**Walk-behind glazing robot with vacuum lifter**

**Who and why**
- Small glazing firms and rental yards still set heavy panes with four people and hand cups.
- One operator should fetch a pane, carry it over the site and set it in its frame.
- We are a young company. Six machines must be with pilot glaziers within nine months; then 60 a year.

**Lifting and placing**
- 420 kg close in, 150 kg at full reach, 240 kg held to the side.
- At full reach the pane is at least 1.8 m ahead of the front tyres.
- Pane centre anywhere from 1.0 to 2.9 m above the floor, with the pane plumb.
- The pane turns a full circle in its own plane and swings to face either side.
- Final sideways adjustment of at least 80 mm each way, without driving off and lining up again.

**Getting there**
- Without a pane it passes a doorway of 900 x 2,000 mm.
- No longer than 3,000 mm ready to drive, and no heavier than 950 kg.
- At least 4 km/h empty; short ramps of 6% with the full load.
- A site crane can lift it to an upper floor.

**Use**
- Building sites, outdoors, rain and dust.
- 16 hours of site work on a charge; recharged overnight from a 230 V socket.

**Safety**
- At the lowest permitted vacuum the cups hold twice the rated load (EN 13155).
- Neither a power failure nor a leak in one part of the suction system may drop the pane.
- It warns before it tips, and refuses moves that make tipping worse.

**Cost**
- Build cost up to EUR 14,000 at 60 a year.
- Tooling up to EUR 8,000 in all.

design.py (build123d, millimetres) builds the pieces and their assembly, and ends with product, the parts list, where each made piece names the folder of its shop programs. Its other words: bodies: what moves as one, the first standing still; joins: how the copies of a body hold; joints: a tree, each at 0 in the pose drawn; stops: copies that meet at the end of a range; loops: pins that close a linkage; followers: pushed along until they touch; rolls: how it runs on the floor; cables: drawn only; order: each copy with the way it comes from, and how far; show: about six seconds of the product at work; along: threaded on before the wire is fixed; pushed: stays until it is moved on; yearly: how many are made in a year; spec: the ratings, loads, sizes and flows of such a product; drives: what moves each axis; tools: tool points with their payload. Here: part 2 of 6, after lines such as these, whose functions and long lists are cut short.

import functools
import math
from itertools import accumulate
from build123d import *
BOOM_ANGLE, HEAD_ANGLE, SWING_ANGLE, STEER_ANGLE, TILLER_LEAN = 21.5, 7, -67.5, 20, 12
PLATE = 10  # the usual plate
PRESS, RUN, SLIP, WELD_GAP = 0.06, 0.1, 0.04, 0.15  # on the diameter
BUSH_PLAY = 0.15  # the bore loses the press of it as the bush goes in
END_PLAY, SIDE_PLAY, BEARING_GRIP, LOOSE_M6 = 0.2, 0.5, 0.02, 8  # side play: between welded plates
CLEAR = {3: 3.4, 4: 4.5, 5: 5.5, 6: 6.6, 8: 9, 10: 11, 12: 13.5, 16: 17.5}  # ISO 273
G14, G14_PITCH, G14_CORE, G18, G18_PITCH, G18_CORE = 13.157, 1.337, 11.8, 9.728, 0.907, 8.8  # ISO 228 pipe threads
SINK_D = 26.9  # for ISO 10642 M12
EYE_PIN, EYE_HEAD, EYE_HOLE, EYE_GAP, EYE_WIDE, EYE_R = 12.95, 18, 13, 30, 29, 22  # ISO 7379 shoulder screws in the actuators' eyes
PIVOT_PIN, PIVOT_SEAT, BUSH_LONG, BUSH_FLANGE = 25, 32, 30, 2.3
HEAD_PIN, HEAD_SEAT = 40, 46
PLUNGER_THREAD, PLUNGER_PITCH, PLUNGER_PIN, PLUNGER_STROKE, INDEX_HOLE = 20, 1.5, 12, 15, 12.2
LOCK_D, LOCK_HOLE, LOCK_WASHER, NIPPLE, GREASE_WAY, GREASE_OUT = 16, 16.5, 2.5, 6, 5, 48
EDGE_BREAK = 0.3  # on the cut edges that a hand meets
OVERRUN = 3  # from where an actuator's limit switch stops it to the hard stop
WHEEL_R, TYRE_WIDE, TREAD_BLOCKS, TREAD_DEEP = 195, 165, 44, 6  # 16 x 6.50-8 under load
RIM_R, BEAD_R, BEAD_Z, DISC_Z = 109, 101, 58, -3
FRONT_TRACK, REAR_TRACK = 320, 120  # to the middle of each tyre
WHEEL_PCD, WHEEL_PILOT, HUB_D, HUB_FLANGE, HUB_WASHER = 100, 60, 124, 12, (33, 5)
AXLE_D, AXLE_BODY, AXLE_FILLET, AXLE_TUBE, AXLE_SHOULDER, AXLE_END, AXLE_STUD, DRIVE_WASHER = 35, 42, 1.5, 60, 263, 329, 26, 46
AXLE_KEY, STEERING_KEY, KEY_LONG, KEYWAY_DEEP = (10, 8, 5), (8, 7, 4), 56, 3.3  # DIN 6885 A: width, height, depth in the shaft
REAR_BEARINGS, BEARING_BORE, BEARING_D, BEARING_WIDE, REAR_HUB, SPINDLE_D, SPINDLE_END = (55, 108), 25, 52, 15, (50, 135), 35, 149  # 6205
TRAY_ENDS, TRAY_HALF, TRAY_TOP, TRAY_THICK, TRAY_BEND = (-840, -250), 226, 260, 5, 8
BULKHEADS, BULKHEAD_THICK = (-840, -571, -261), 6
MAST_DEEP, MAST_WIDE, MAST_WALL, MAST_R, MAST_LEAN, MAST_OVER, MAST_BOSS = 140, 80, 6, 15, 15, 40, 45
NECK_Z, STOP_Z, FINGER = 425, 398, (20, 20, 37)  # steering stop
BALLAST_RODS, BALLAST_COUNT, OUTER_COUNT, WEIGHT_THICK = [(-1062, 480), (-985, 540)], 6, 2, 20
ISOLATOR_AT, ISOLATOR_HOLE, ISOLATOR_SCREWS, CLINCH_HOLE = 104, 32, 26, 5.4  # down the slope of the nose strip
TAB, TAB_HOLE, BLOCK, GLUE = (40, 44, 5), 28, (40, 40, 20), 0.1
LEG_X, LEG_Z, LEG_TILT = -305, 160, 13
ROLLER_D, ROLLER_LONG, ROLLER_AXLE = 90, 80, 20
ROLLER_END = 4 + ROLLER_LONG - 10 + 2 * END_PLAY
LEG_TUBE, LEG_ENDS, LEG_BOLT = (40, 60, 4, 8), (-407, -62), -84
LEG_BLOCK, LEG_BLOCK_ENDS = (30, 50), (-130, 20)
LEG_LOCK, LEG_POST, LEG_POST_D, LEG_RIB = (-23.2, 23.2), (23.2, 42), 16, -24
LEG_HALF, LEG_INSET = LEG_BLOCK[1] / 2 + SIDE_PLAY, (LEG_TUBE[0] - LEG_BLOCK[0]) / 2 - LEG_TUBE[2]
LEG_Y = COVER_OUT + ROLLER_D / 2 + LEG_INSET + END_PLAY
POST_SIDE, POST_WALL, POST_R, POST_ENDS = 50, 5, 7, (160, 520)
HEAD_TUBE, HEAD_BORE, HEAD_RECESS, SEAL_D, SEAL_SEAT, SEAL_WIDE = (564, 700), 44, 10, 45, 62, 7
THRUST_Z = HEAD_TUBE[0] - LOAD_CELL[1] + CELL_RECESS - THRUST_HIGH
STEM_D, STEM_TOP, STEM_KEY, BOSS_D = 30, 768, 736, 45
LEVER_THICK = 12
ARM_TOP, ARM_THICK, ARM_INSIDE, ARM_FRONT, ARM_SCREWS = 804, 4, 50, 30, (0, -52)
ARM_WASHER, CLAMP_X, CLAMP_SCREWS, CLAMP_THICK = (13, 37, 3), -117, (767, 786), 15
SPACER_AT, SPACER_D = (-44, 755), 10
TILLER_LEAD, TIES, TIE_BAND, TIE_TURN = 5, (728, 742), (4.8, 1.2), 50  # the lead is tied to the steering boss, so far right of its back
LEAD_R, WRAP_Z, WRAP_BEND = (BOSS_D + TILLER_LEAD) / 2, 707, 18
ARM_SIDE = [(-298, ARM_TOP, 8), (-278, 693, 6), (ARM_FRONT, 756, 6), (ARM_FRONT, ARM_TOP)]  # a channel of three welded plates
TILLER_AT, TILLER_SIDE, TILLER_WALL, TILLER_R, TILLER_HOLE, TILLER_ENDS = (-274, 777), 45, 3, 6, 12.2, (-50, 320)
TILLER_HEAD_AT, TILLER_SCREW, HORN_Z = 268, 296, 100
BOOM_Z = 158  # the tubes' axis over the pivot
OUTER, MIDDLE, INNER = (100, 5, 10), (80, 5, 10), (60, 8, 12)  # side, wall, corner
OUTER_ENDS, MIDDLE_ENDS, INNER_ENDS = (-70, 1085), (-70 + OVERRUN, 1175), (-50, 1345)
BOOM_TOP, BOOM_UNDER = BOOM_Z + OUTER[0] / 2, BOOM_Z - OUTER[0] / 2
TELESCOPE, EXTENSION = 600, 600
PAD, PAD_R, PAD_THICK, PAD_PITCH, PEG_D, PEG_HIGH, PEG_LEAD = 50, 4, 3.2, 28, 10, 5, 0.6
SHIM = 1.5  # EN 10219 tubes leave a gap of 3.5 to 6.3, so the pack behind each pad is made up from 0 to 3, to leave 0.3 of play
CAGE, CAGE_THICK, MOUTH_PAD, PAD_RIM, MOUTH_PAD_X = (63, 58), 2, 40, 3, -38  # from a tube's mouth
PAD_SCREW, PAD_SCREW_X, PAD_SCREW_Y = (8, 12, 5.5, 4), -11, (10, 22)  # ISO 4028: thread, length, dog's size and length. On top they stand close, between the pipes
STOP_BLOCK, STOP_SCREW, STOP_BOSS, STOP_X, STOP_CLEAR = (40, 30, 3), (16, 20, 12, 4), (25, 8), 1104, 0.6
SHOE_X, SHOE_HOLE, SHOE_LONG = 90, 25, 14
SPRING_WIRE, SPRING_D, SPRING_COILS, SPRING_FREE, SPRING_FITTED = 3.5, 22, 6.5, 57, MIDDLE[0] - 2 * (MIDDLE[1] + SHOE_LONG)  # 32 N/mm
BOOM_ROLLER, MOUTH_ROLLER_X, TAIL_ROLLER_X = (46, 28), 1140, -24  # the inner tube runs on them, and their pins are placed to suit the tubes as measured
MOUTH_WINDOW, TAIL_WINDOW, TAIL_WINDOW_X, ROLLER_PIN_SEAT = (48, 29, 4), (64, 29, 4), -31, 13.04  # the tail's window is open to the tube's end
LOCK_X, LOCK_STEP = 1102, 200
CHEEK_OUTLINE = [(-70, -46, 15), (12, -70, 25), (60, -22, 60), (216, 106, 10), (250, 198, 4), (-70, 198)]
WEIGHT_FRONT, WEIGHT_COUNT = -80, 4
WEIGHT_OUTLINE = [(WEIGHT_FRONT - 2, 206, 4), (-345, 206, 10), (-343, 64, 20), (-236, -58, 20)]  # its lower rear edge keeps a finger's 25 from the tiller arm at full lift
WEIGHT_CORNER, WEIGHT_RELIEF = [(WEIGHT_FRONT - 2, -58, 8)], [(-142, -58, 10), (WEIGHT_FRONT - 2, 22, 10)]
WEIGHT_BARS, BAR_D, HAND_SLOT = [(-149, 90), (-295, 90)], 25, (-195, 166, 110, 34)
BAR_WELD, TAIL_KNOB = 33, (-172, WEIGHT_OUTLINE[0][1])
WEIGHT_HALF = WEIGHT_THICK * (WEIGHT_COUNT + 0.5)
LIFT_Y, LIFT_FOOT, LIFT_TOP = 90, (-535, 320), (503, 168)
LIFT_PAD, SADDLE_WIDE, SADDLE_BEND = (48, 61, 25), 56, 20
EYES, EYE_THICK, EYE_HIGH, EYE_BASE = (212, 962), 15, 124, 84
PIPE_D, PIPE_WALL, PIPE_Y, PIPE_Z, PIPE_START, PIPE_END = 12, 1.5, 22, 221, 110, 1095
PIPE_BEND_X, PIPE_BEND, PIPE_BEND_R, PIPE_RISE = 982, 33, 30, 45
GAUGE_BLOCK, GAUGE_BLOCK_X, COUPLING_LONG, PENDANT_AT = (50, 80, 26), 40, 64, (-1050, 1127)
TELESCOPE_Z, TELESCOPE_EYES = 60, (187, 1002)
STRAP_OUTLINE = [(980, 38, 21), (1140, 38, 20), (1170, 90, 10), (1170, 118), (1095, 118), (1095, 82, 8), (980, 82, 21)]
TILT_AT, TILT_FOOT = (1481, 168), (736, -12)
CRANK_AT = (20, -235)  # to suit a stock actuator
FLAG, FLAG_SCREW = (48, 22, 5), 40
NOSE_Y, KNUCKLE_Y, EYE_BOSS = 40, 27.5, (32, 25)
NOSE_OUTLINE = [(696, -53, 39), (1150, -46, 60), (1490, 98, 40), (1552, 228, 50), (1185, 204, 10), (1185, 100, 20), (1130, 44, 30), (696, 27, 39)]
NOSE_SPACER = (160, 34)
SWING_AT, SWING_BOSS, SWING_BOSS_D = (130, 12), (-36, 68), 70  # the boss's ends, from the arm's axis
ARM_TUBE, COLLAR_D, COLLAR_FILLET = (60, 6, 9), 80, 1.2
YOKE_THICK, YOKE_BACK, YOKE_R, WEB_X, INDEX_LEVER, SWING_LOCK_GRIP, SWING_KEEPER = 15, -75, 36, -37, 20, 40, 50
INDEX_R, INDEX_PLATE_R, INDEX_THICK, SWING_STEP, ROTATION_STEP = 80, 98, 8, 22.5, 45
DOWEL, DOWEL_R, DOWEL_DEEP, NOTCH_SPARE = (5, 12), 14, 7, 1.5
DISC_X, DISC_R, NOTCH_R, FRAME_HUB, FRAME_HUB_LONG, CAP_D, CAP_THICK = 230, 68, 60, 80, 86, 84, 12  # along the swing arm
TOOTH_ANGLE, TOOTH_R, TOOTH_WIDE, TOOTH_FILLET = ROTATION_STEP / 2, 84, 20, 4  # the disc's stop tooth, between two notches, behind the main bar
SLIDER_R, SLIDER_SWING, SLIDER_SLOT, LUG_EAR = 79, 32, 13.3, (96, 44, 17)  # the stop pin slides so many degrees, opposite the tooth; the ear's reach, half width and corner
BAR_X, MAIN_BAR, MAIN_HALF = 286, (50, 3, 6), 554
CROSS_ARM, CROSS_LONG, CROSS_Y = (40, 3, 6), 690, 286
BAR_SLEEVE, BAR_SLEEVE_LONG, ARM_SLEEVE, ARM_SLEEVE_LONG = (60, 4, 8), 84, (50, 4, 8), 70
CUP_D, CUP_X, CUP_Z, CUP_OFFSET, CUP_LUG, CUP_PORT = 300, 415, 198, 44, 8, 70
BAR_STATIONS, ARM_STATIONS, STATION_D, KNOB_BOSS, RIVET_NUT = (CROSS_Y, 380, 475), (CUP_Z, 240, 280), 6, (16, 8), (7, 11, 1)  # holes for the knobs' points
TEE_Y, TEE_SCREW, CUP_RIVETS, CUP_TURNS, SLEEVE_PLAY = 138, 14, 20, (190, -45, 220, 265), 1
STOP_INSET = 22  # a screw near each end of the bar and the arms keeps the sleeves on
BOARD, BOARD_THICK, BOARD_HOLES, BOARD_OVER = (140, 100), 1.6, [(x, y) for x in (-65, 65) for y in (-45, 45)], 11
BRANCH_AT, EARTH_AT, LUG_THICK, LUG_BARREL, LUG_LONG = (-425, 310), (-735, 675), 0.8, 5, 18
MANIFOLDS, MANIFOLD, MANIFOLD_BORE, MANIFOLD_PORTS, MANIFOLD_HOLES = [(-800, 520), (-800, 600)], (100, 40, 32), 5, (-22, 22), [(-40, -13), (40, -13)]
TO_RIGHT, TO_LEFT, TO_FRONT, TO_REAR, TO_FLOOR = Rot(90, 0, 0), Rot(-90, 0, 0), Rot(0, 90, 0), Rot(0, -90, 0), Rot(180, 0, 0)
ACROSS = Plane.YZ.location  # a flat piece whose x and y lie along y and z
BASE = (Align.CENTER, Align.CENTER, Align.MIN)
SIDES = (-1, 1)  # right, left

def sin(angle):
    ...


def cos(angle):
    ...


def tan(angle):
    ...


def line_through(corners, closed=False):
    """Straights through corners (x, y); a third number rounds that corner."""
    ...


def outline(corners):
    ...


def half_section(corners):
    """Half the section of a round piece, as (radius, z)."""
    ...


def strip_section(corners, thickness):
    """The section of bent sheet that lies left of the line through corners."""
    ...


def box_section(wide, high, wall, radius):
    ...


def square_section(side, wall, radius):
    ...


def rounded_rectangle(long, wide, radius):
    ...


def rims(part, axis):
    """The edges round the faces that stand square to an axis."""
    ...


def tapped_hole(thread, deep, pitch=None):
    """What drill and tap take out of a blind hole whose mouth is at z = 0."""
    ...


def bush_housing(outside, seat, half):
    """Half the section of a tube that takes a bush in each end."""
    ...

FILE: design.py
def make_drive_hub():
    """About the axle, with z = 0 in the middle of the tyre."""
    back, end, bore, pilot = AXLE_SHOULDER - FRONT_TRACK, AXLE_END - FRONT_TRACK, AXLE_D / 2, WHEEL_PILOT / 2 - 0.1
    with BuildPart() as hub:
        revolve(half_section([(bore, back + AXLE_FILLET), (bore + AXLE_FILLET, back), (27, back), (28, back + 1), (28, DISC_Z - HUB_FLANGE, 3), (HUB_D / 2, DISC_Z - HUB_FLANGE), (HUB_D / 2, DISC_Z), (pilot, DISC_Z), (pilot, end - 1), (pilot - 1, end), (bore, end)]), Axis.Z)
        with PolarLocations(WHEEL_PCD / 2, 4):
            Hole(12 / 2)
        with BuildSketch(Plane.XY.offset(back)):
            Rectangle(bore + KEYWAY_DEEP, AXLE_KEY[0], align=(Align.MIN, Align.CENTER))
        extrude(amount=end - back, mode=Mode.SUBTRACT)
    return hub.part


def make_hub_washer(outside=HUB_WASHER[0]):
    with BuildPart() as washer:
        Cylinder(outside / 2, HUB_WASHER[1], align=BASE)
        Hole(16.5 / 2)
    return washer.part


def make_drive_washer():
    return make_hub_washer(DRIVE_WASHER)


# ---------------------------------------------------------------- steering
def make_rear_hub():
    (back, end), (first, second) = ([y - REAR_TRACK for y in pair] for pair in (REAR_HUB, REAR_BEARINGS))
    seat, pilot = (BEARING_D - BEARING_GRIP) / 2, WHEEL_PILOT / 2 - 0.1
    with BuildPart() as hub:
        revolve(half_section([(22, first + BEARING_WIDE), (seat, first + BEARING_WIDE), (seat, back + 1), (seat + 0.6, back), (31, back), (32, back + 1), (32, DISC_Z - HUB_FLANGE, 3), (HUB_D / 2, DISC_Z - HUB_FLANGE),
                              (HUB_D / 2, DISC_Z), (pilot, DISC_Z), (pilot, end - 1), (pilot - 1, end), (seat + 0.6, end), (seat, end - 1), (seat, second), (22, second)]), Axis.Z)
        with PolarLocations(WHEEL_PCD / 2, 4):
            Hole(12 / 2)
    return hub.part


def make_bearing_spacer():
    with BuildPart() as spacer:
        Cylinder(32 / 2, REAR_BEARINGS[1] - REAR_BEARINGS[0] - BEARING_WIDE, align=BASE)
        Hole((BEARING_BORE + 0.5) / 2)
    return spacer.part


def make_rear_spindle():
    seat_end = REAR_BEARINGS[1] + BEARING_WIDE - 1
    end = [(SPINDLE_D / 2, REAR_BEARINGS[0] - 3), (16, REAR_BEARINGS[0]), (BEARING_BORE / 2, REAR_BEARINGS[0]), (BEARING_BORE / 2, seat_end - 1), (BEARING_BORE / 2 - 0.6, seat_end), (8, seat_end), (8, SPINDLE_END - 1.5), (6.5, SPINDLE_END), (0, SPINDLE_END)]
    with BuildPart() as spindle:
        revolve(half_section(end + [(r, -z) for r, z in end[::-1]]), Axis.Z)
    return spindle.part


def make_steering_post():
    with BuildPart() as post:
        extrude(Pos(0, 0, POST_ENDS[0]) * square_section(POST_SIDE, POST_WALL, POST_R), POST_ENDS[1] - POST_ENDS[0])
        with Locations(Pos(0, 0, WHEEL_R) * TO_LEFT):
            Hole((SPINDLE_D + WELD_GAP) / 2)
    return post.part


def make_stop_finger():
    with BuildPart() as finger:
        Box(FINGER[2], FINGER[0], FINGER[1], align=(Align.MAX, Align.CENTER, Align.MIN))
    return finger.part


KINGPIN_SHOULDER = HEAD_TUBE[1] - SEAL_WIDE


def make_kingpin():
    """Its collar carries the thrust bearing. The boss is screwed down on its shoulder, which leaves it free to slide against the load cell."""
    foot, top = POST_ENDS[1], KINGPIN_SHOULDER
    spigot, journal, stem = POST_SIDE / 2 - POST_WALL - WELD_GAP / 2, (HEAD_PIN - BUSH_PLAY) / 2, (STEM_D - SLIP) / 2
    with BuildPart() as pin:
        revolve(half_section([(0, foot - 30), (spigot - 1, foot - 30), (spigot, foot - 29), (spigot, foot), (32, foot), (32, THRUST_Z), (journal, THRUST_Z),
                              (journal, top - 1.5), (journal - 0.6, top), (stem, top), (stem, STEM_TOP - 1), (stem - 1, STEM_TOP), (0, STEM_TOP)]), Axis.Z)
        with Locations((0, 0, STEM_TOP)):
            add(tapped_hole(12, 24), mode=Mode.SUBTRACT)
        with Locations((STEM_D / 2 - STEERING_KEY[2], 0, STEM_KEY)):
            add(make_key(STEERING_KEY), mode=Mode.SUBTRACT)
    return pin.part


def make_steering_boss():
    foot, top = KINGPIN_SHOULDER, ARM_TOP - ARM_THICK - LEVER_THICK
    with BuildPart() as boss:
        revolve(half_section([(STEM_D / 2, foot + 1), (STEM_D / 2 + 1, foot), (SEAL_D / 2 - 0.6, foot), (BOSS_D / 2, foot + 1), (BOSS_D / 2, top), (STEM_D / 2, top)]), Axis.Z)
        with BuildSketch(Plane.XY.offset(foot)):
            Rectangle(STEM_D / 2 + KEYWAY_DEEP, STEERING_KEY[0], align=(Align.MIN, Align.CENTER))
        extrude(amount=top - foot, mode=Mode.SUBTRACT)
    return boss.part


def make_steering_lever():
    with BuildPart() as lever:
        with BuildSketch():
            with Locations((sum(ARM_SCREWS) / 2, 0)):
                RectangleRounded(ARM_SCREWS[0] - ARM_SCREWS[1] + 44, ARM_INSIDE - 1, 8)
        extrude(amount=LEVER_THICK)
        for x, size in zip(ARM_SCREWS, (CLEAR[12], 12)):
            with Locations((x, 0)):
                Hole(size / 2)
    return lever.part


ARM_WEB_END = TILLER_AT[0] + (TILLER_SIDE / 2 + END_PLAY) / cos(TILLER_LEAN) - (ARM_TOP - ARM_THICK - TILLER_AT[1]) * tan(TILLER_LEAN)


def make_arm_top():
    """Its rear end stops the tiller post, both up and down."""
    with BuildPart() as top:
        with BuildSketch():
            with Locations((ARM_WEB_END, 0)):
                Rectangle(ARM_FRONT - ARM_WEB_END, ARM_INSIDE, align=(Align.MIN, Align.CENTER))
        extrude(amount=ARM_THICK)
        with Locations(*[(x, 0) for x in ARM_SCREWS]):
            Hole(CLEAR[12] / 2)
    return top.part


def make_arm_side():
    with BuildPart() as side:
        extrude(outline(ARM_SIDE), ARM_THICK)
        chamfer(rims(side, Axis.Z), EDGE_BREAK)
        with Locations(TILLER_AT):
            Hole(TILLER_HOLE / 2)
        with Locations(SPACER_AT, *[(CLAMP_X, z) for z in CLAMP_SCREWS]):
            Hole(CLEAR[5] / 2)
    return side.part


def make_arm_spacer():
    """Holds the open side of the tiller arm to its width."""
    with BuildPart() as spacer:
        Cylinder(SPACER_D / 2, ARM_INSIDE)
        with Locations(Pos(0, 0, ARM_INSIDE / 2), Pos(0, 0, -ARM_INSIDE / 2) * TO_FLOOR):
            add(tapped_hole(5, 14), mode=Mode.SUBTRACT)
    return spacer.part


def make_cable_tie():
    """Round the steering boss and the lead behind it."""
    (wide, thick), boss, lead = TIE_BAND, BOSS_D / 2, TILLER_LEAD / 2
    turn = math.degrees(math.acos((boss - lead) / LEAD_R))
    with BuildPart() as tie:
        for grown, mode in ((thick, Mode.ADD), (0, Mode.SUBTRACT)):
            big, small = boss + grown, lead + grown
            with BuildSketch():
                Circle(big)
                add(outline([(-big * cos(turn), big * sin(turn)), (-LEAD_R - small / cos(turn), 0, small), (-big * cos(turn), -big * sin(turn))]))
            extrude(amount=wide / 2, both=True, mode=mode)
        with Locations((boss + thick / 2, 0)):
            Box(4.5, 8, wide + 2, align=(Align.MIN, Align.CENTER, Align.CENTER))  # its head
    return tie.part


CLAMP_Z, CLAMP_HOLE = sum(CLAMP_SCREWS) / 2, 6


def make_lead_clamp():
    """Lies across the inside of the tiller arm, and holds the tiller's lead in its slot"""
    with BuildPart() as clamp:
        with BuildSketch():
            RectangleRounded(ARM_INSIDE, 34, 3)
            with Locations((0, -17)):
                SlotCenterToCenter(34, CLAMP_HOLE, rotation=90, mode=Mode.SUBTRACT)
        extrude(amount=CLAMP_THICK)
        with Locations(*[Pos(side * ARM_INSIDE / 2, z - CLAMP_Z, CLAMP_THICK / 2) * Rot(0, 90 * side, 0) for side in SIDES for z in CLAMP_SCREWS]):
            add(tapped_hole(5, 14), mode=Mode.SUBTRACT)
    return clamp.part


def make_tiller_post():
    with BuildPart() as post:
        extrude(Pos(0, 0, TILLER_ENDS[0]) * square_section(TILLER_SIDE, TILLER_WALL, TILLER_R), TILLER_ENDS[1] - TILLER_ENDS[0])
        with Locations(TO_LEFT):
            Hole(TILLER_HOLE / 2)
        with Locations(Pos(0, 0, TILLER_SCREW) * TO_FRONT):
            Hole(CLEAR[8] / 2)
    return post.part


# ---------------------------------------------------------------- stabilisers
def leg_plate_outline(z):
    """z is the plate's underside. The hinge leans out, so that the leg sinks as it swings out."""
    wall = (TRAY_HALF - LEG_Y - z * sin(LEG_TILT)) / cos(LEG_TILT)
    rib = [(-45, LEG_RIB, 10), (BULKHEADS[1] - LEG_X, LEG_RIB, 8), (BULKHEADS[1] - LEG_X, wall)]  # stiffens the tray's wall as far as the bulkhead
    return outline([(40, wall), (40, 60, 16), (5, 60, 10), (-45, 34, 14), *(rib if z > 0 else [(-45, wall)])])


def make_leg_plate(z):
    """Top or bottom plate of a stabiliser's hinge."""
    with BuildPart() as plate:
        extrude(leg_plate_outline(z), PLATE)
        if z > 0:
            chamfer(rims(plate, Axis.Z), EDGE_BREAK)
        Hole(EYE_HOLE / 2)
        with Locations(LEG_LOCK):
            Hole(LOCK_HOLE / 2)
    return plate.part


def make_leg_top_plate():
    return make_leg_plate(LEG_HALF)


def make_leg_bottom_plate():
    return make_leg_plate(-LEG_HALF - PLATE)


def make_leg_stop():
    with BuildPart() as stop:
        Cylinder(LEG_POST_D / 2, 2 * LEG_HALF)
    return stop.part


def make_leg_block():
    with BuildPart() as block:
        with BuildSketch(Plane.YZ.offset(LEG_BLOCK_ENDS[0])):
            RectangleRounded(*LEG_BLOCK, 3)
        extrude(amount=LEG_BLOCK_ENDS[1] - LEG_BLOCK_ENDS[0])
        Hole(EYE_HOLE / 2)
        with Locations(Pos(LEG_BOLT, 0, 0) * TO_LEFT):
            Hole(12 / 2)
    return block.part


def make_leg_tube():
    """Its outer wall, at +y, is screwed to the block."""
    with BuildPart() as tube:
        extrude(Plane.YZ.offset(LEG_ENDS[0]) * box_section(*LEG_TUBE), LEG_ENDS[1] - LEG_ENDS[0])
        with Locations(Pos(LEG_BOLT, LEG_TUBE[0] / 2, 0) * TO_LEFT):
            Hole(CLEAR[12] / 2, LEG_TUBE[2])
    return tube.part


def make_roller_axle():
    spigot, end = LEG_TUBE[0] / 2 - LEG_TUBE[2] - WELD_GAP / 2, ROLLER_END
    with BuildPart() as axle:
        revolve(half_section([(0, -40), (spigot - 1, -40), (spigot, -39), (spigot, 0), (19, 0), (19, 4), (ROLLER_AXLE / 2, 4), (ROLLER_AXLE / 2, end - 1), (ROLLER_AXLE / 2 - 1, end), (0, end)]), Axis.Z)
        with Locations((0, 0, end)):
            add(tapped_hole(12, 18), mode=Mode.SUBTRACT)
    return axle.part


def make_roller():
    bore = ROLLER_AXLE / 2 + 0.25
    with BuildPart() as roller:
        revolve(half_section([(bore, 0), (ROLLER_D / 2, 0, 14), (ROLLER_D / 2, ROLLER_LONG, 14), (18, ROLLER_LONG), (18, ROLLER_LONG - 10), (bore, ROLLER_LONG - 10)]), Axis.Z)
    return roller.part


# ---------------------------------------------------------------- boom
FACES = (0, 90, 180, 270)  # top, right, bottom and left wall of a tube


def on_wall(x, face, distance):
    """A place at that distance from the tubes' axis, with x along the tube and z pointing outward."""
    return Pos(x, 0, BOOM_Z) * Rot(face, 0, 0) * Pos(0, 0, distance)


def mouth_pads(tube, ends, faces):
    """Places on the inside of the walls at a tube's mouth, and the places of the set screws in them."""
    pads = [on_wall(ends[1], face, tube[0] / 2 - tube[1]) for face in faces]
    return pads, [pad * Pos(PAD_SCREW_X, side * PAD_SCREW_Y[face > 0]) for pad, face in zip(pads, faces) for side in SIDES]


def tail_pads(tube, x, faces):
    """Places on the outside of the walls at a tube's tail; on the sides the pegs stand one over the other."""
    return [on_wall(x, face, tube[0] / 2) * Rot(0, 0, face % 180) for face in faces]


PAD_HOLES, CAGE_HOLES = [Pos(side * PAD_PITCH / 2, 0) for side in SIDES], [(PAD_SCREW_X, side * y) for y in PAD_SCREW_Y for side in SIDES]
(OUTER_PADS, OUTER_SCREWS), (MIDDLE_PADS, MIDDLE_SCREWS) = mouth_pads(OUTER, OUTER_ENDS, FACES), mouth_pads(MIDDLE, MIDDLE_ENDS, (0, 90, 270))
MIDDLE_TAIL, INNER_TAIL = tail_pads(MIDDLE, MIDDLE_ENDS[0] + PAD / 2 + 10, FACES), tail_pads(INNER, TAIL_ROLLER_X + PAD, FACES[1:])
# Just past full stroke the block on the middle tube meets the outer tube's top cage, and the one on the inner tube meets the dog of the stop screw.
STOP_BLOCKS = [on_wall(OUTER_ENDS[1] - CAGE[0] - TELESCOPE - OVERRUN, 0, MIDDLE[0] / 2), on_wall(STOP_X - STOP_SCREW[2] / 2 - EXTENSION - END_PLAY, 0, INNER[0] / 2)]
STOP_SEAT = on_wall(STOP_X, 0, MIDDLE[0] / 2)
# The hand extension weighs 84 kg. Two shoes, sprung apart with 480 N, drag 290 N on the middle tube's bore, so from -15 to +23 degrees it stays where it is let go.
# The knob squeezes it between the side pads, and with 1 kN holds it up to full lift.
SHOES = [on_wall(SHOE_X, face, SPRING_FITTED / 2) for face in (90, 270)]
BRAKE_KNOB = MIDDLE_PADS[2] * Pos(MOUTH_PAD_X, 0)
MOUTH_ROLLER = (MOUTH_ROLLER_X, BOOM_Z - (INNER[0] + BOOM_ROLLER[0]) / 2)
TAIL_ROLLER = (TAIL_ROLLER_X, BOOM_Z + (MIDDLE[0] - BOOM_ROLLER[0]) / 2 - MIDDLE[1])
GAUGE_SCREWS = [(GAUGE_BLOCK_X + x, 0) for x in (10, 40)]


def tube_section(tube, x):
    return Pos(x, 0, BOOM_Z) * ACROSS * square_section(*tube)


def make_outer_tube():
    with BuildPart() as tube:
        extrude(tube_section(OUTER, OUTER_ENDS[0]), OUTER_ENDS[1] - OUTER_ENDS[0])
        chamfer(tube.faces().sort_by(Axis.X)[-1].outer_wire().edges(), EDGE_BREAK)
        with Locations(*[place * Pos(0, 0, OUTER[1]) for place in OUTER_SCREWS]):
            Hole(PAD_SCREW[0] / 2, OUTER[1] + 1)
        with Locations(*[(x, y, BOOM_TOP) for x, y in GAUGE_SCREWS]):
            Hole(4 / 2, OUTER[1])
    return tube.part


def make_middle_tube():
    with BuildPart() as tube:
        extrude(tube_section(MIDDLE, MIDDLE_ENDS[0]), MIDDLE_ENDS[1] - MIDDLE_ENDS[0])
        with Locations(*[place * Pos(0, 0, MIDDLE[1]) for place in (*MIDDLE_SCREWS, BRAKE_KNOB)]):
            Hole(PAD_SCREW[0] / 2, MIDDLE[1] + 1)
        with Locations(STOP_SEAT):
            Hole(STOP_SCREW[0] / 2, MIDDLE[1] + 1)
        with Locations(*[pad * hole for pad in MIDDLE_TAIL for hole in PAD_HOLES]):
            Hole(PEG_D / 2, MIDDLE[1] + 1)
        with Locations(Pos(LOCK_X, 0, BOOM_Z) * TO_LEFT):
            Hole(LOCK_HOLE / 2)
        extrude(Pos(MOUTH_ROLLER_X, 0, BOOM_Z - MIDDLE[0] / 2) * rounded_rectangle(*MOUTH_WINDOW), MIDDLE[1], mode=Mode.SUBTRACT)
    return tube.part


def make_inner_tube():
    with BuildPart() as tube:
        extrude(tube_section(INNER, INNER_ENDS[0]), INNER_ENDS[1] - INNER_ENDS[0])
        with Locations(*[pad * hole for pad in INNER_TAIL for hole in PAD_HOLES]):
            Hole(PEG_D / 2, INNER[1] + 1)
        with Locations(*[Pos(LOCK_X - out, 0, BOOM_Z) * TO_LEFT for out in range(0, EXTENSION + 1, LOCK_STEP)]):
            Hole(LOCK_HOLE / 2)
        with Locations(SHOES[0]):
            Hole(SHOE_HOLE / 2)
        with Locations(Pos(TAIL_ROLLER[0], 0, TAIL_ROLLER[1]) * TO_LEFT):
            Hole(EYE_HOLE / 2)
        extrude(Pos(TAIL_WINDOW_X, 0, BOOM_Z + INNER[0] / 2) * rounded_rectangle(*TAIL_WINDOW), -INNER[1], mode=Mode.SUBTRACT)
    return tube.part


def make_mouth_pad():
    """Fills the window of its cage; its rim keeps the cage against the shim."""
    with BuildPart() as pad:
        with BuildSketch():
            RectangleRounded(MOUTH_PAD, PAD, PAD_R)
        extrude(amount=-CAGE_THICK)
        with BuildSketch(Plane.XY.offset(-CAGE_THICK)):
            RectangleRounded(MOUTH_PAD + 2 * PAD_RIM, PAD + 2 * PAD_RIM, PAD_R)
        extrude(amount=CAGE_THICK - PAD_THICK)
    return pad.part


def make_mouth_plate(thick, hole):
    """Reaches into a tube from its mouth, x = 0."""
    with BuildPart() as plate:
        with BuildSketch():
            RectangleRounded(*CAGE, PAD_R, align=(Align.MAX, Align.CENTER))
        extrude(amount=-thick)
        with Locations(*CAGE_HOLES):
            Hole(hole / 2)
    return plate.part


def make_mouth_shim():
    return make_mouth_plate(SHIM, CLEAR[PAD_SCREW[0]])


def make_pad_cage():
    """The dogs of two set screws pass right through it; with a thicker shim they are screwed in so much further."""
    with BuildPart() as cage:
        add(make_mouth_plate(CAGE_THICK, PAD_SCREW[2] + RUN))
        with BuildSketch():
            with Locations((MOUTH_PAD_X, 0)):
                RectangleRounded(MOUTH_PAD + END_PLAY, PAD + END_PLAY, PAD_R)
        extrude(amount=-CAGE_THICK, mode=Mode.SUBTRACT)
    return cage.part


def make_tail_shim():
    with BuildPart() as shim:
        with BuildSketch():
            RectangleRounded(PAD, PAD, PAD_R)
        extrude(amount=SHIM)
        with Locations(*PAD_HOLES):
            Hole(CLEAR[PEG_D] / 2)
    return shim.part


def make_tail_pad():
    with BuildPart() as pad:
        with BuildSketch():
            RectangleRounded(PAD, PAD, PAD_R)
        extrude(amount=PAD_THICK)
        with BuildSketch():
            with Locations(*PAD_HOLES):
                Circle((PEG_D + PRESS) / 2)
        extrude(amount=-PEG_HIGH)
        chamfer(pad.edges().group_by(Axis.Z)[0], PEG_LEAD)
    return pad.part


def make_stop_block():
    """Its front face is x = 0."""
    with BuildPart() as block:
        Box(*STOP_BLOCK, align=(Align.MAX, Align.CENTER, Align.MIN))
    return block.part


def make_stop_boss():
    """Welded to the top of the middle tube, and tapped with it."""
    with BuildPart() as boss:
        Cylinder(STOP_BOSS[0] / 2, STOP_BOSS[1], align=BASE)
        Hole(STOP_SCREW[0] / 2)
    return boss.part


def make_brake_shoe():
    """Slides in a wall of the inner tube. The spring sits on z = 0, round the spigot."""
    r, spigot = (SHOE_HOLE - 0.4) / 2, SPRING_D / 2 - SPRING_WIRE - 0.5
    with BuildPart() as shoe:
        revolve(half_section([(0, -5), (spigot - 1, -5), (spigot, -4), (spigot, 0), (r, 0), (r, SHOE_LONG - 1.5), (r - 1.5, SHOE_LONG), (0, SHOE_LONG)]), Axis.Z)
    return shoe.part


def make_brake_spring():
    return make_ring(SPRING_D - 2 * SPRING_WIRE, SPRING_D, SPRING_FITTED)

def make_boom_roller():
    r, half, bore = BOOM_ROLLER[0] / 2, BOOM_ROLLER[1] / 2, EYE_HOLE / 2
    with BuildPart() as roller:
        revolve(half_section([(bore, -half), (r - 1, -half), (r, 1 - half), (r, half - 1), (r - 1, half), (bore, half)]), Axis.Z)
    return roller.part


def make_roller_pin():
    """Its last 8 are pressed into the inner tube's wall."""
    half, shank, seat = INNER[0] / 2, EYE_PIN / 2, ROLLER_PIN_SEAT / 2
    with BuildPart() as pin:
        revolve(half_section([(0, -half), (shank - 0.6, -half), (shank, 1 - half), (shank, half - INNER[1]), (seat, half - INNER[1] + 1), (seat, half), (0, half)]), Axis.Z)
    return pin.part


def make_cheek():
    with BuildPart() as cheek:
        extrude(outline(CHEEK_OUTLINE), PLATE)
        chamfer(rims(cheek, Axis.Z), EDGE_BREAK)
        Hole(PIVOT_PIN / 2)
    return cheek.part


def make_end_plate():
    with BuildPart() as plate:
        with BuildSketch():
            with Locations((0, BOOM_TOP)):
                RectangleRounded(OUTER[0] + 2 * PLATE, 150, 8, align=(Align.CENTER, Align.MAX))
        extrude(amount=PLATE)
    return plate.part


def make_weight(corners, hole):
    with BuildPart() as weight:
        extrude(outline(corners), WEIGHT_THICK)
        with BuildSketch():
            with Locations(HAND_SLOT[:2]):
                SlotOverall(*HAND_SLOT[2:])
            with Locations(*WEIGHT_BARS):
                Circle(hole / 2)
        extrude(amount=WEIGHT_THICK, mode=Mode.SUBTRACT)
    return weight.part


BAR_MOUTHS = [place for x, y in WEIGHT_BARS for place in (Pos(x, y, WEIGHT_THICK), Pos(x, y, 0) * TO_FLOOR)]


def make_tail_plate():
    with BuildPart() as plate:
        add(make_weight([(WEIGHT_FRONT, WEIGHT_OUTLINE[0][1]), *WEIGHT_OUTLINE[1:], WEIGHT_RELIEF[0], (WEIGHT_FRONT, WEIGHT_RELIEF[1][1])], BAR_D))
        with Locations(*BAR_MOUTHS):
            CounterSinkHole(BAR_D / 2, BAR_WELD / 2, counter_sink_angle=90)  # the bars are welded flush
        with Locations(Pos(*TAIL_KNOB, WEIGHT_THICK / 2) * TO_LEFT):
            add(tapped_hole(8, 12), mode=Mode.SUBTRACT)
    return plate.part


def make_inner_weight():
    """Its lower corner is cut away to clear the mast, and its front edge clears the tail plate's weld."""
    front = WEIGHT_FRONT - 9
    return make_weight([(front, *WEIGHT_OUTLINE[0][1:]), *WEIGHT_OUTLINE[1:], WEIGHT_RELIEF[0], (front, *WEIGHT_RELIEF[1][1:])], BAR_D + 0.6)


def make_outer_weight():
    return make_weight(WEIGHT_OUTLINE + WEIGHT_CORNER, BAR_D + 0.6)


WEIGHT_RING, LINCH_D, LINCH_HOLE = (BAR_D, 40, 5), 6, 6.2  # a rubber ring takes up what the plates and their coat vary by
LINCH_Y = WEIGHT_HALF + WEIGHT_RING[2] + LINCH_D / 2


def make_weight_bar():
    with BuildPart() as bar:
        Cylinder(BAR_D / 2, 2 * LINCH_Y + 20)
        chamfer(bar.edges().filter_by(GeomType.CIRCLE), 2)
        with Locations(*[Pos(0, 0, side * LINCH_Y) * TO_LEFT for side in SIDES]):
            Hole(LINCH_HOLE / 2)
    return bar.part


SADDLE_HALF, SADDLE_UNDER = LIFT_Y + EYE_GAP / 2, LIFT_PAD[1]
SADDLE_LINE = [(-SADDLE_HALF, -26), (-SADDLE_HALF, SADDLE_UNDER, SADDLE_BEND), (SADDLE_HALF, SADDLE_UNDER, SADDLE_BEND), (SADDLE_HALF, -26)]


def make_saddle():
    """Bridges the boom and holds the outer ends of the lift pins, whose axis is y."""
    with BuildPart() as saddle:
        extrude(Plane.YZ * strip_section(SADDLE_LINE, PLATE), SADDLE_WIDE / 2, both=True)
        with Locations(TO_LEFT):
            Hole(EYE_HOLE / 2)
    return saddle.part


def make_lifting_eye():
    half, pipe = EYE_BASE / 2, PIPE_Z - BOOM_TOP
    with BuildPart() as eye:
        extrude(outline([(-half, 0), (half, 0), (34, EYE_HIGH, 35), (-34, EYE_HIGH, 35)]), EYE_THICK)
        with BuildSketch():
            with Locations((0, EYE_HIGH - 44)):
                SlotOverall(52, 36, rotation=90)
            with Locations(*[(side * PIPE_Y, 0) for side in SIDES]):
                SlotCenterToCenter(2 * pipe, PIPE_D + WELD_GAP, rotation=90)
        extrude(amount=EYE_THICK, mode=Mode.SUBTRACT)
    return eye.part


def make_straight_pipe():
    with BuildPart() as pipe:
        with BuildSketch(Plane.YZ.offset(PIPE_START)):
            Circle(PIPE_D / 2)
            Circle(PIPE_D / 2 - PIPE_WALL, mode=Mode.SUBTRACT)
        extrude(amount=PIPE_END - PIPE_START)
    return pipe.part


PIPE_TIP = Pos(PIPE_BEND_X, 0, PIPE_BEND_R) * Rot(0, -PIPE_BEND, 0) * Pos(PIPE_RISE, 0, -PIPE_BEND_R)


def make_bent_pipe():
    knee = (PIPE_BEND_X + PIPE_BEND_R * tan(PIPE_BEND / 2), 0, PIPE_BEND_R)
    with BuildPart() as pipe:
        with BuildSketch(Plane.YZ.offset(PIPE_START)):
            Circle(PIPE_D / 2)
            Circle(PIPE_D / 2 - PIPE_WALL, mode=Mode.SUBTRACT)
        sweep(path=Plane.XZ * Wire(line_through([(PIPE_START, 0), knee, (PIPE_TIP.position.X, PIPE_TIP.position.Z)])))
    return pipe.part


def make_gauge_block():
    """Two passages, each from the hose at its back to a pipe at its front, with a gauge on top."""
    long, high, bore = GAUGE_BLOCK[0], GAUGE_BLOCK[2], PIPE_Z - BOOM_TOP
    with BuildPart() as block:
        Box(*GAUGE_BLOCK, align=(Align.MIN, Align.CENTER, Align.MIN))
        for y in (-PIPE_Y, PIPE_Y):
            with Locations(Pos(0, y, bore) * TO_REAR, Pos(long, y, bore) * TO_FRONT):
                Hole(G14_CORE / 2)
                Hole(G14 / 2, 12)
            with Locations((long / 2, y, high)):
                Hole(G18 / 2, high - bore)
        with Locations(Pos(long / 2, -GAUGE_BLOCK[1] / 2, bore) * TO_RIGHT):
            Hole(G18_CORE / 2, GAUGE_BLOCK[1] / 2 - PIPE_Y)
            Hole(G18 / 2, 9)
        with Locations(*[(x - GAUGE_BLOCK_X, y) for x, y in GAUGE_SCREWS]):
            Hole(CLEAR[4] / 2)
    return block.part


def make_telescope_lug():
    up = BOOM_UNDER - TELESCOPE_Z
    with BuildPart() as lug:
        extrude(outline([(-70, up), (-EYE_R + 4, -EYE_R, EYE_R), (EYE_R, -EYE_R, EYE_R), (EYE_R, up)]), PLATE)
        Hole(EYE_HOLE / 2)
    return lug.part


def make_telescope_strap():
    with BuildPart() as strap:
        extrude(outline(STRAP_OUTLINE), PLATE)
        with Locations((TELESCOPE_EYES[1], TELESCOPE_Z), MOUTH_ROLLER):
            Hole(EYE_HOLE / 2)
    return strap.part


PIN_HEAD, PIN_RIM = 6, 5.5


def blind_hole(d, deep):
    """What a drill takes out, from z = 0 down to its point."""
    with BuildPart() as hole:
        revolve(half_section([(0, 1), (d / 2, 1), (d / 2, d / 2 / tan(59) - deep), (0, -deep)]), Axis.Z)
    return hole.part


def make_pivot_pin(grip, d=PIVOT_PIN):
    """Grease goes from the nipple in its head to the room between the bushes."""
    shank, head = (d - BUSH_PLAY) / 2, d / 2 + PIN_RIM
    with BuildPart() as pin:
        revolve(half_section([(0, PIN_HEAD), (head - 1, PIN_HEAD), (head, PIN_HEAD - 1), (head, 0), (shank, 0), (shank, 2 - grip), (shank - 0.8, 0.2 - grip), (0, 0.2 - grip)]), Axis.Z)
        with Locations(Pos(0, 0, 0.2 - grip) * TO_FLOOR):
            add(tapped_hole(12, 22), mode=Mode.SUBTRACT)
        with Locations((0, 0, PIN_HEAD)):
            add([blind_hole(GREASE_WAY, PIN_HEAD + GREASE_OUT + GREASE_WAY), tapped_hole(NIPPLE, 8)], mode=Mode.SUBTRACT)
        with Locations(Pos(0, 0, -GREASE_OUT) * TO_FRONT):
            Hole(3 / 2)
    return pin.part


BOOM_GRIP, TILT_GRIP = OUTER[0] + 2 * PLATE, 2 * (NOSE_Y + PLATE)


def make_boom_pin():
    return make_pivot_pin(BOOM_GRIP)


def make_tilt_pin():
    return make_pivot_pin(TILT_GRIP)


def make_keeper(d=40):
    with BuildPart() as keeper:
        with BuildSketch():
            Circle(d / 2)
            Circle(CLEAR[12] / 2, mode=Mode.SUBTRACT)
        extrude(amount=TAB[2])
    return keeper.part


def make_pin_flag():
    """Welded round the tilt pin's head and screwed to the nose plate, so that the pin turns in its bushes only."""
    with BuildPart() as flag:
        with BuildSketch():
            Circle(FLAG[0] / 2)
            SlotCenterPoint((-FLAG_SCREW / 2, 0), (-FLAG_SCREW, 0), FLAG[1])
            Circle((PIVOT_PIN + WELD_GAP) / 2 + PIN_RIM, mode=Mode.SUBTRACT)
            with Locations((-FLAG_SCREW, 0)):
                Circle(CLEAR[8] / 2, mode=Mode.SUBTRACT)
        extrude(amount=FLAG[2])
    return flag.part


# ---------------------------------------------------------------- head
def make_nose_spacer():
    with BuildPart() as spacer:
        Box(*NOSE_SPACER, PLATE, align=(Align.MIN, Align.CENTER, Align.MIN))
    return spacer.part


def make_nose_plate():
    with BuildPart() as plate:
        extrude(outline(NOSE_OUTLINE), PLATE)
        chamfer(rims(plate, Axis.Z), EDGE_BREAK)
        with Locations(TILT_AT):
            Hole(PIVOT_PIN / 2)
        with Locations(TILT_FOOT):
            Hole(EYE_HOLE / 2)
        with Locations((TILT_AT[0] - FLAG_SCREW, TILT_AT[1])):
            Hole(8 / 2)
    return plate.part


def make_eye_boss():
    with BuildPart() as boss:
        Cylinder(EYE_BOSS[0] / 2, EYE_BOSS[1], align=BASE)
        Hole(EYE_HOLE / 2)
    return boss.part


YOKE_UNDER, YOKE_OVER = SWING_BOSS[0] - BUSH_FLANGE - END_PLAY, SWING_BOSS[1] + BUSH_FLANGE + END_PLAY
SWING_GRIP = YOKE_OVER - YOKE_UNDER + 2 * YOKE_THICK


def crank_outline():
    (x, z), (eye_x, eye_z) = SWING_AT, CRANK_AT
    stop, top, low = x - ARM_TUBE[0] / 2 - END_PLAY, z + YOKE_OVER, z + YOKE_UNDER - YOKE_THICK - 6
    return outline([(-40, 26, 40), (x + YOKE_BACK - 8, top), (stop, top), (stop, low, 6), (10, -96, 70), (10, -188, 50), (eye_x + 35, eye_z - 2, 24), (eye_x - 4, eye_z - 36, 24), (-50, -200, 90), (-66, -80, 200)])


def make_crank_plate():
    """A side of the knuckle, with the tilt pin at the origin; its front edge stops the swing arm."""
    with BuildPart() as plate:
        extrude(crank_outline(), PLATE)
        chamfer(rims(plate, Axis.Z), EDGE_BREAK)
        Hole((MAST_BOSS + WELD_GAP) / 2)
        with Locations(CRANK_AT):
            Hole((EYE_BOSS[0] + WELD_GAP) / 2)
    return plate.part


def make_tilt_boss():
    with BuildPart() as boss:
        revolve(bush_housing(MAST_BOSS, PIVOT_SEAT, NOSE_Y - BUSH_FLANGE - SIDE_PLAY), Axis.Z)
    return boss.part


HUB_NIPPLE = TO_FRONT * Pos(0, 0, FRAME_HUB / 2)


def make_swing_boss():
    with BuildPart() as boss:
        revolve(bush_housing(SWING_BOSS_D, HEAD_SEAT, (SWING_BOSS[1] - SWING_BOSS[0]) / 2), Axis.Z)
    return boss.part


def make_index_plate():
    """The upper jaw of the knuckle; it lies on the crank plates."""
    back, wide = KNUCKLE_Y + PLATE + 5, INDEX_PLATE_R + 12
    with BuildPart() as plate:
        with BuildSketch():
            Circle(INDEX_PLATE_R)
            add(outline([(YOKE_BACK, -back, 10), (-10, -wide), (wide, -wide), (wide, wide), (-10, wide), (YOKE_BACK, back, 10)]), mode=Mode.INTERSECT)
            Circle(HEAD_PIN / 2, mode=Mode.SUBTRACT)
            with PolarLocations(INDEX_R, int(180 / SWING_STEP) + 1, start_angle=-90, angular_range=180, endpoint=True):
                Circle(LOCK_HOLE / 2, mode=Mode.SUBTRACT)
        extrude(amount=YOKE_THICK)
    return plate.part


def make_yoke_plate():
    """The lower jaw; its tongue lies between the crank plates."""
    with BuildPart() as plate:
        with BuildSketch():
            Circle(YOKE_R)
            Rectangle(-YOKE_BACK, 2 * KNUCKLE_Y, align=(Align.MAX, Align.CENTER))
            Circle(HEAD_PIN / 2, mode=Mode.SUBTRACT)
        extrude(amount=YOKE_THICK)
    return plate.part


def make_knuckle_web():
    with BuildPart() as web:
        Box(2 * KNUCKLE_Y, YOKE_OVER - YOKE_UNDER, PLATE, align=(Align.CENTER, Align.MIN, Align.MIN))
    return web.part


def make_swing_pin():
    """Held in both jaws of the knuckle."""
    return make_pivot_pin(SWING_GRIP, HEAD_PIN)


def make_swing_keeper():
    return make_keeper(SWING_KEEPER)


COLLAR_X, ARM_START = DISC_X - BUSH_FLANGE - END_PLAY - PLATE, 22


def make_swing_arm():
    with BuildPart() as arm:
        extrude(Plane.YZ.offset(ARM_START) * square_section(*ARM_TUBE), COLLAR_X - ARM_START)
        Hole(SWING_BOSS_D / 2)
    return arm.part


def make_index_lever():
    """Welded to the swing boss, under the index plate."""
    root = ARM_TUBE[0] / 2 - 1
    with BuildPart() as lever:
        with BuildSketch():
            add(outline([(ARM_START, -root), (INDEX_R + 20, -19, 18), (INDEX_R + 20, 19, 18), (ARM_START, root)]))
            Circle(SWING_BOSS_D / 2, mode=Mode.SUBTRACT)
        extrude(amount=INDEX_LEVER)
        with Locations((INDEX_R, 0)):
            Hole(LOCK_HOLE / 2)
    return lever.part


JOURNAL_LONG = FRAME_HUB_LONG + 2 * (BUSH_FLANGE + END_PLAY)


def make_frame_spindle():
    """z = 0 is the end of the swing arm."""
    spigot, shank, end = ARM_TUBE[0] / 2 - ARM_TUBE[1] - WELD_GAP / 2, (HEAD_PIN - BUSH_PLAY) / 2, PLATE + JOURNAL_LONG
    with BuildPart() as spindle:
        revolve(half_section([(0, -40), (spigot - 1, -40), (spigot, -39), (spigot, 0), (COLLAR_D / 2, 0), (COLLAR_D / 2, PLATE), (shank, PLATE, COLLAR_FILLET), (shank, end - 1.5), (shank - 0.8, end), (0, end)]), Axis.Z)
        chamfer(spindle.edges().filter_by(GeomType.CIRCLE).group_by(SortBy.LENGTH)[-1], EDGE_BREAK)
        with Locations((0, 0, end)):
            add(tapped_hole(12, 26), mode=Mode.SUBTRACT)
        with Locations((DOWEL_R, 0, end)):
            add(blind_hole(DOWEL[0], DOWEL_DEEP + 1.5), mode=Mode.SUBTRACT)
    return spindle.part


EAR = Rot(0, 0, TOOTH_ANGLE + 180)


def make_plunger_lug():
    """Carries the plunger, and in the slot of its ear the pin that stops the frame's rotation."""
    reach, half, corner = LUG_EAR
    ear = [(*at(EAR, reach, side * half, 0)[:2], corner) for side in SIDES]
    with BuildPart() as lug:
        with BuildSketch():
            add(outline([(24, 18), (19, NOTCH_R + 19, 18), (-8, NOTCH_R + 19, 18), *ear, at(EAR, 18, 24, 0)[:2]]))
            Circle(COLLAR_D / 2 + END_PLAY, mode=Mode.SUBTRACT)
            with Locations((0, NOTCH_R)):
                Circle(PLUNGER_THREAD / 2, mode=Mode.SUBTRACT)
            SlotArc(EAR * Edge.make_circle(SLIDER_R, start_angle=-SLIDER_SWING / 2, end_angle=SLIDER_SWING / 2), SLIDER_SLOT, mode=Mode.SUBTRACT)
        extrude(amount=PLATE)
    return lug.part


def make_frame_hub():
    with BuildPart() as hub:
        revolve(bush_housing(FRAME_HUB, HEAD_SEAT, FRAME_HUB_LONG / 2), Axis.Z)
        with Locations(HUB_NIPPLE):
            Hole(NIPPLE / 2, FRAME_HUB / 2)
    return hub.part


def make_notched_disc():
    """Its tooth pushes the stop pin to either end of the slot, so that the frame makes one whole turn and no more."""
    with BuildPart() as disc:
        with BuildSketch() as plan:
            Circle(DISC_R)
            Rectangle(TOOTH_R, TOOTH_WIDE, rotation=TOOTH_ANGLE, align=(Align.MIN, Align.CENTER))
            fillet(plan.vertices().filter_by(lambda corner: corner.Y > 1), TOOTH_FILLET)
            Circle((FRAME_HUB + WELD_GAP) / 2, mode=Mode.SUBTRACT)
            with PolarLocations(DISC_R, 360 // ROTATION_STEP):
                SlotCenterToCenter(2 * (DISC_R - NOTCH_R + NOTCH_SPARE), INDEX_HOLE, mode=Mode.SUBTRACT)
        extrude(amount=INDEX_THICK)
    return disc.part


def make_hub_cap_plate():
    """A dowel clocks it, so that the turning frame can't work its screw loose."""
    with BuildPart() as cap:
        Cylinder(CAP_D / 2, CAP_THICK, align=BASE)
        with Locations((0, 0, CAP_THICK)):
            CounterSinkHole(CLEAR[12] / 2, SINK_D / 2, counter_sink_angle=90)
        with Locations(Pos(DOWEL_R, 0, 0) * TO_FLOOR):
            add(blind_hole(DOWEL[0] + RUN, DOWEL_DEEP), mode=Mode.SUBTRACT)
    return cap.part


def make_main_bar():
    """Half the main bar, along x from the hub, whose axis is z."""
    start = FRAME_HUB / 2 - PLATE
    with BuildPart() as bar:
        extrude(Plane.YZ.offset(start) * square_section(*MAIN_BAR), MAIN_HALF - start)
        Hole(FRAME_HUB / 2)
        with Locations(*[(x, 0, MAIN_BAR[0] / 2) for x in (TEE_Y, MAIN_HALF - STOP_INSET)]):
            Hole(RIVET_NUT[0] / 2, MAIN_BAR[1])
        with Locations(*[Pos(x, 0, -MAIN_BAR[0] / 2) * TO_FLOOR for x in BAR_STATIONS]):
            Hole(STATION_D / 2, MAIN_BAR[1])
    return bar.part


def make_sleeve(section, long):
    """Along x; the clamp knob goes through its back, at -z."""
    with BuildPart() as sleeve:
        extrude(Plane.YZ * square_section(*section), long / 2, both=True)
        with Locations(Pos(0, 0, -section[0] / 2) * TO_FLOOR):
            Hole(8 / 2, section[1])
    return sleeve.part


def make_bar_sleeve():
    return make_sleeve(BAR_SLEEVE, BAR_SLEEVE_LONG)


def make_arm_sleeve():
    return make_sleeve(ARM_SLEEVE, ARM_SLEEVE_LONG)


def make_cross_arm():
    with BuildPart() as arm:
        extrude(square_section(*CROSS_ARM), CROSS_LONG / 2, both=True)
        with Locations(*[Pos(-CROSS_ARM[0] / 2, 0, level * z) * TO_REAR for level in SIDES for z in ARM_STATIONS]):
            Hole(STATION_D / 2, CROSS_ARM[1])
        with Locations(*[Pos(CROSS_ARM[0] / 2, 0, level * (CROSS_LONG / 2 - STOP_INSET)) * TO_FRONT for level in SIDES]):
            Hole(RIVET_NUT[0] / 2, CROSS_ARM[1])
    return arm.part


def make_knob_boss():
    """Welded to the back of a sleeve, and tapped with it."""
    with BuildPart() as boss:
        Cylinder(KNOB_BOSS[0] / 2, KNOB_BOSS[1], align=BASE)
        Hole(8 / 2)
    return boss.part


def make_cup_lug():
    with BuildPart() as lug:
        extrude(outline([(-CUP_OFFSET - 14, -28, 4), (20, -20, 19), (20, 20, 19), (-CUP_OFFSET - 14, 28, 4)]), CUP_LUG)
        Hole(CLEAR[12] / 2)
    return lug.part


def make_manifold():
    """Along x, lying on z = 0: check valve and release valve in its ends, switch and tank hose on top."""
    long, _, high = MANIFOLD
    with BuildPart() as manifold:
        Box(*MANIFOLD, align=BASE)
        with Locations(Pos(-long / 2, MANIFOLD_BORE, high / 2) * TO_REAR, Pos(long / 2, MANIFOLD_BORE, high / 2) * TO_FRONT):
            Hole(G14_CORE / 2)
            Hole(G14 / 2, 12)
        with Locations(*[(x, MANIFOLD_BORE, high) for x in MANIFOLD_PORTS]):
            Hole(G18 / 2, high / 2)
        with Locations(*MANIFOLD_HOLES):
            Hole(CLEAR[5] / 2)
    return manifold.part


def make_control_board():
    with BuildPart() as board:
        with BuildSketch():
            RectangleRounded(*BOARD, 3)
            with Locations(*BOARD_HOLES):
                Circle(3.2 / 2, mode=Mode.SUBTRACT)
        extrude(amount=BOARD_THICK)
    return board.part


# ---------------------------------------------------------------- standard parts
CAP_HEADS = {4: (7, 3), 5: (8.5, 4), 6: (10, 5), 8: (13, 6), 12: (18, 10)}  # ISO 4762: head, key
BUTTON_HEADS = {3: (5.7, 1.65, 2), 4: (7.6, 2.2, 2.5), 5: (9.5, 2.75, 3), 6: (10.5, 3.3, 4), 8: (14, 4.4, 5)}  # ISO 7380: head, height, key
HEXAGONS = {6: (10, 4), 8: (13, 5.3), 10: (16, 6.4), 12: (18, 7.5), 16: (24, 10)}  # ISO 4017: across flats, height
LOCK_NUTS = {8: (6.8, 9.2), 10: (8.4, 11.4), 12: (10.8, 14.4), 16: (14.8, 19.6)}  # ISO 7040: hexagon, overall
WASHERS = {5: (5.3, 10, 1), 6: (6.4, 12, 1.6), 8: (8.4, 16, 1.6), 10: (10.5, 20, 2), 12: (13, 24, 2.5), 16: (17, 30, 3)}  # ISO 7089


def hexagon(flats, z=0):
    with BuildSketch(Plane.XY.offset(z)) as sketch:
        RegularPolygon(flats / 2, 6, major_radius=False)
    return sketch.sketch


def shank(d, long):
    return [(d / 2, 0), (d / 2, 0.1 * d - long), (0.4 * d, -long), (0, -long)]


def make_cap_screw(d, long):
    head, key = CAP_HEADS[d]
    with BuildPart() as screw:
        revolve(half_section([(0, d), (head / 2 - 0.1 * d, d), (head / 2, 0.9 * d), (head / 2, 0), *shank(d, long)]), Axis.Z)
        extrude(hexagon(key, d), -0.55 * d, mode=Mode.SUBTRACT)
    return screw.part


def make_button_screw(d, long):
    head, high, key = BUTTON_HEADS[d]
    with BuildPart() as screw:
        revolve(half_section([(0, high), (0.3 * head, high), (head / 2, 0.3 * high), (head / 2, 0), *shank(d, long)]), Axis.Z)
        extrude(hexagon(key, high), -0.6 * high, mode=Mode.SUBTRACT)
    return screw.part


def make_countersunk_screw(long):
    with BuildPart() as screw:  # ISO 10642 M12
        revolve(half_section([(0, 0), (26.88 / 2, 0), (6, -7.44), *shank(12, long)[1:]]), Axis.Z)
        extrude(hexagon(8), -4.3, mode=Mode.SUBTRACT)
    return screw.part


def make_set_screw(d, long, dog, dog_long):
    """z = 0 is the tip of its dog."""
    with BuildPart() as screw:  # ISO 4028
        revolve(half_section([(0, 0), (dog / 2, 0), (dog / 2, dog_long), (d / 2, dog_long + 0.1 * d), (d / 2, long - 0.1 * d), (0.4 * d, long), (0, long)]), Axis.Z)
        extrude(hexagon(d / 2, long), -d / 2, mode=Mode.SUBTRACT)
    return screw.part


def make_bolt(d, long):
    with BuildPart() as bolt:
        revolve(half_section([(0, 0), *shank(d, long)]), Axis.Z)
        extrude(hexagon(HEXAGONS[d][0]), HEXAGONS[d][1])
    return bolt.part


def make_lock_nut(d):
    with BuildPart() as nut:
        extrude(hexagon(HEXAGONS[d][0]), LOCK_NUTS[d][0])
        Cylinder(0.45 * HEXAGONS[d][0], LOCK_NUTS[d][1], align=BASE)
        Hole(d / 2)
    return nut.part


def make_ring(bore, outside, thick):
    with BuildPart() as ring:
        Cylinder(outside / 2, thick, align=BASE)
        Hole(bore / 2)
    return ring.part


def make_washer(d):
    return make_ring(*WASHERS[d])


def make_lock_washer(d):
    return make_ring(WASHERS[d][0], 1.65 * d, LOCK_WASHER)


def make_earth_washer():
    """DIN 6798 A: its teeth bite through the coat."""
    with BuildPart() as washer:
        add(make_washer(5))
        with PolarLocations(WASHERS[5][1] / 2, 11):
            Box(2, 0.5, 4, mode=Mode.SUBTRACT)
    return washer.part


def make_earth_lug():
    with BuildPart() as lug:  # DIN 46234
        with BuildSketch():
            Circle(WASHERS[5][1] / 2)
            Rectangle(LUG_LONG - 2, 3, align=(Align.MIN, Align.CENTER))
            Circle(WASHERS[5][0] / 2, mode=Mode.SUBTRACT)
        extrude(amount=LUG_THICK)
        with Locations(Pos(LUG_LONG, 0, LUG_BARREL / 2 + 0.2) * TO_REAR):
            Cylinder(LUG_BARREL / 2, 8, align=BASE)
    return lug.part


def make_dowel():
    """ISO 8745: the ridges beside its grooves bite into a drilled hole."""
    r, ridge, long = DOWEL[0] / 2, (DOWEL[0] + 0.08) / 2, DOWEL[1]
    with BuildPart() as dowel:
        revolve(half_section([(0, 0), (r - 0.5, 0), (ridge, 0.5), (ridge, long / 2), (r, long / 2), (r, long - 0.5), (r - 0.5, long), (0, long)]), Axis.Z)
    return dowel.part


def make_clinch_nut():
    with BuildPart() as nut:  # M4
        revolve(half_section([(2, -0.9), (CLINCH_HOLE / 2, -0.9), (CLINCH_HOLE / 2, 0), (3.95, 0), (3.95, 2), (2, 2)]), Axis.Z)
    return nut.part


def make_rivet_nut():
    (d, long, head), grip = RIVET_NUT, (RIVET_NUT[0] + PRESS) / 2
    with BuildPart() as nut:  # M5; the bulge that setting raises behind the wall is left off
        revolve(half_section([(2.5, -long), (grip, -long), (grip, 0), (d / 2 + 1.5, 0), (d / 2 + 1.5, head), (2.5, head)]), Axis.Z)
    return nut.part


def make_grease_nipple():
    with BuildPart() as nipple:  # DIN 71412 A
        revolve(half_section([(0, 10), (2, 10), (3.25, 8), (2.2, 5), (2.2, 0), (NIPPLE / 2, 0), (NIPPLE / 2, -5), (0, -5)]), Axis.Z)
        extrude(hexagon(7), 3)
    return nipple.part
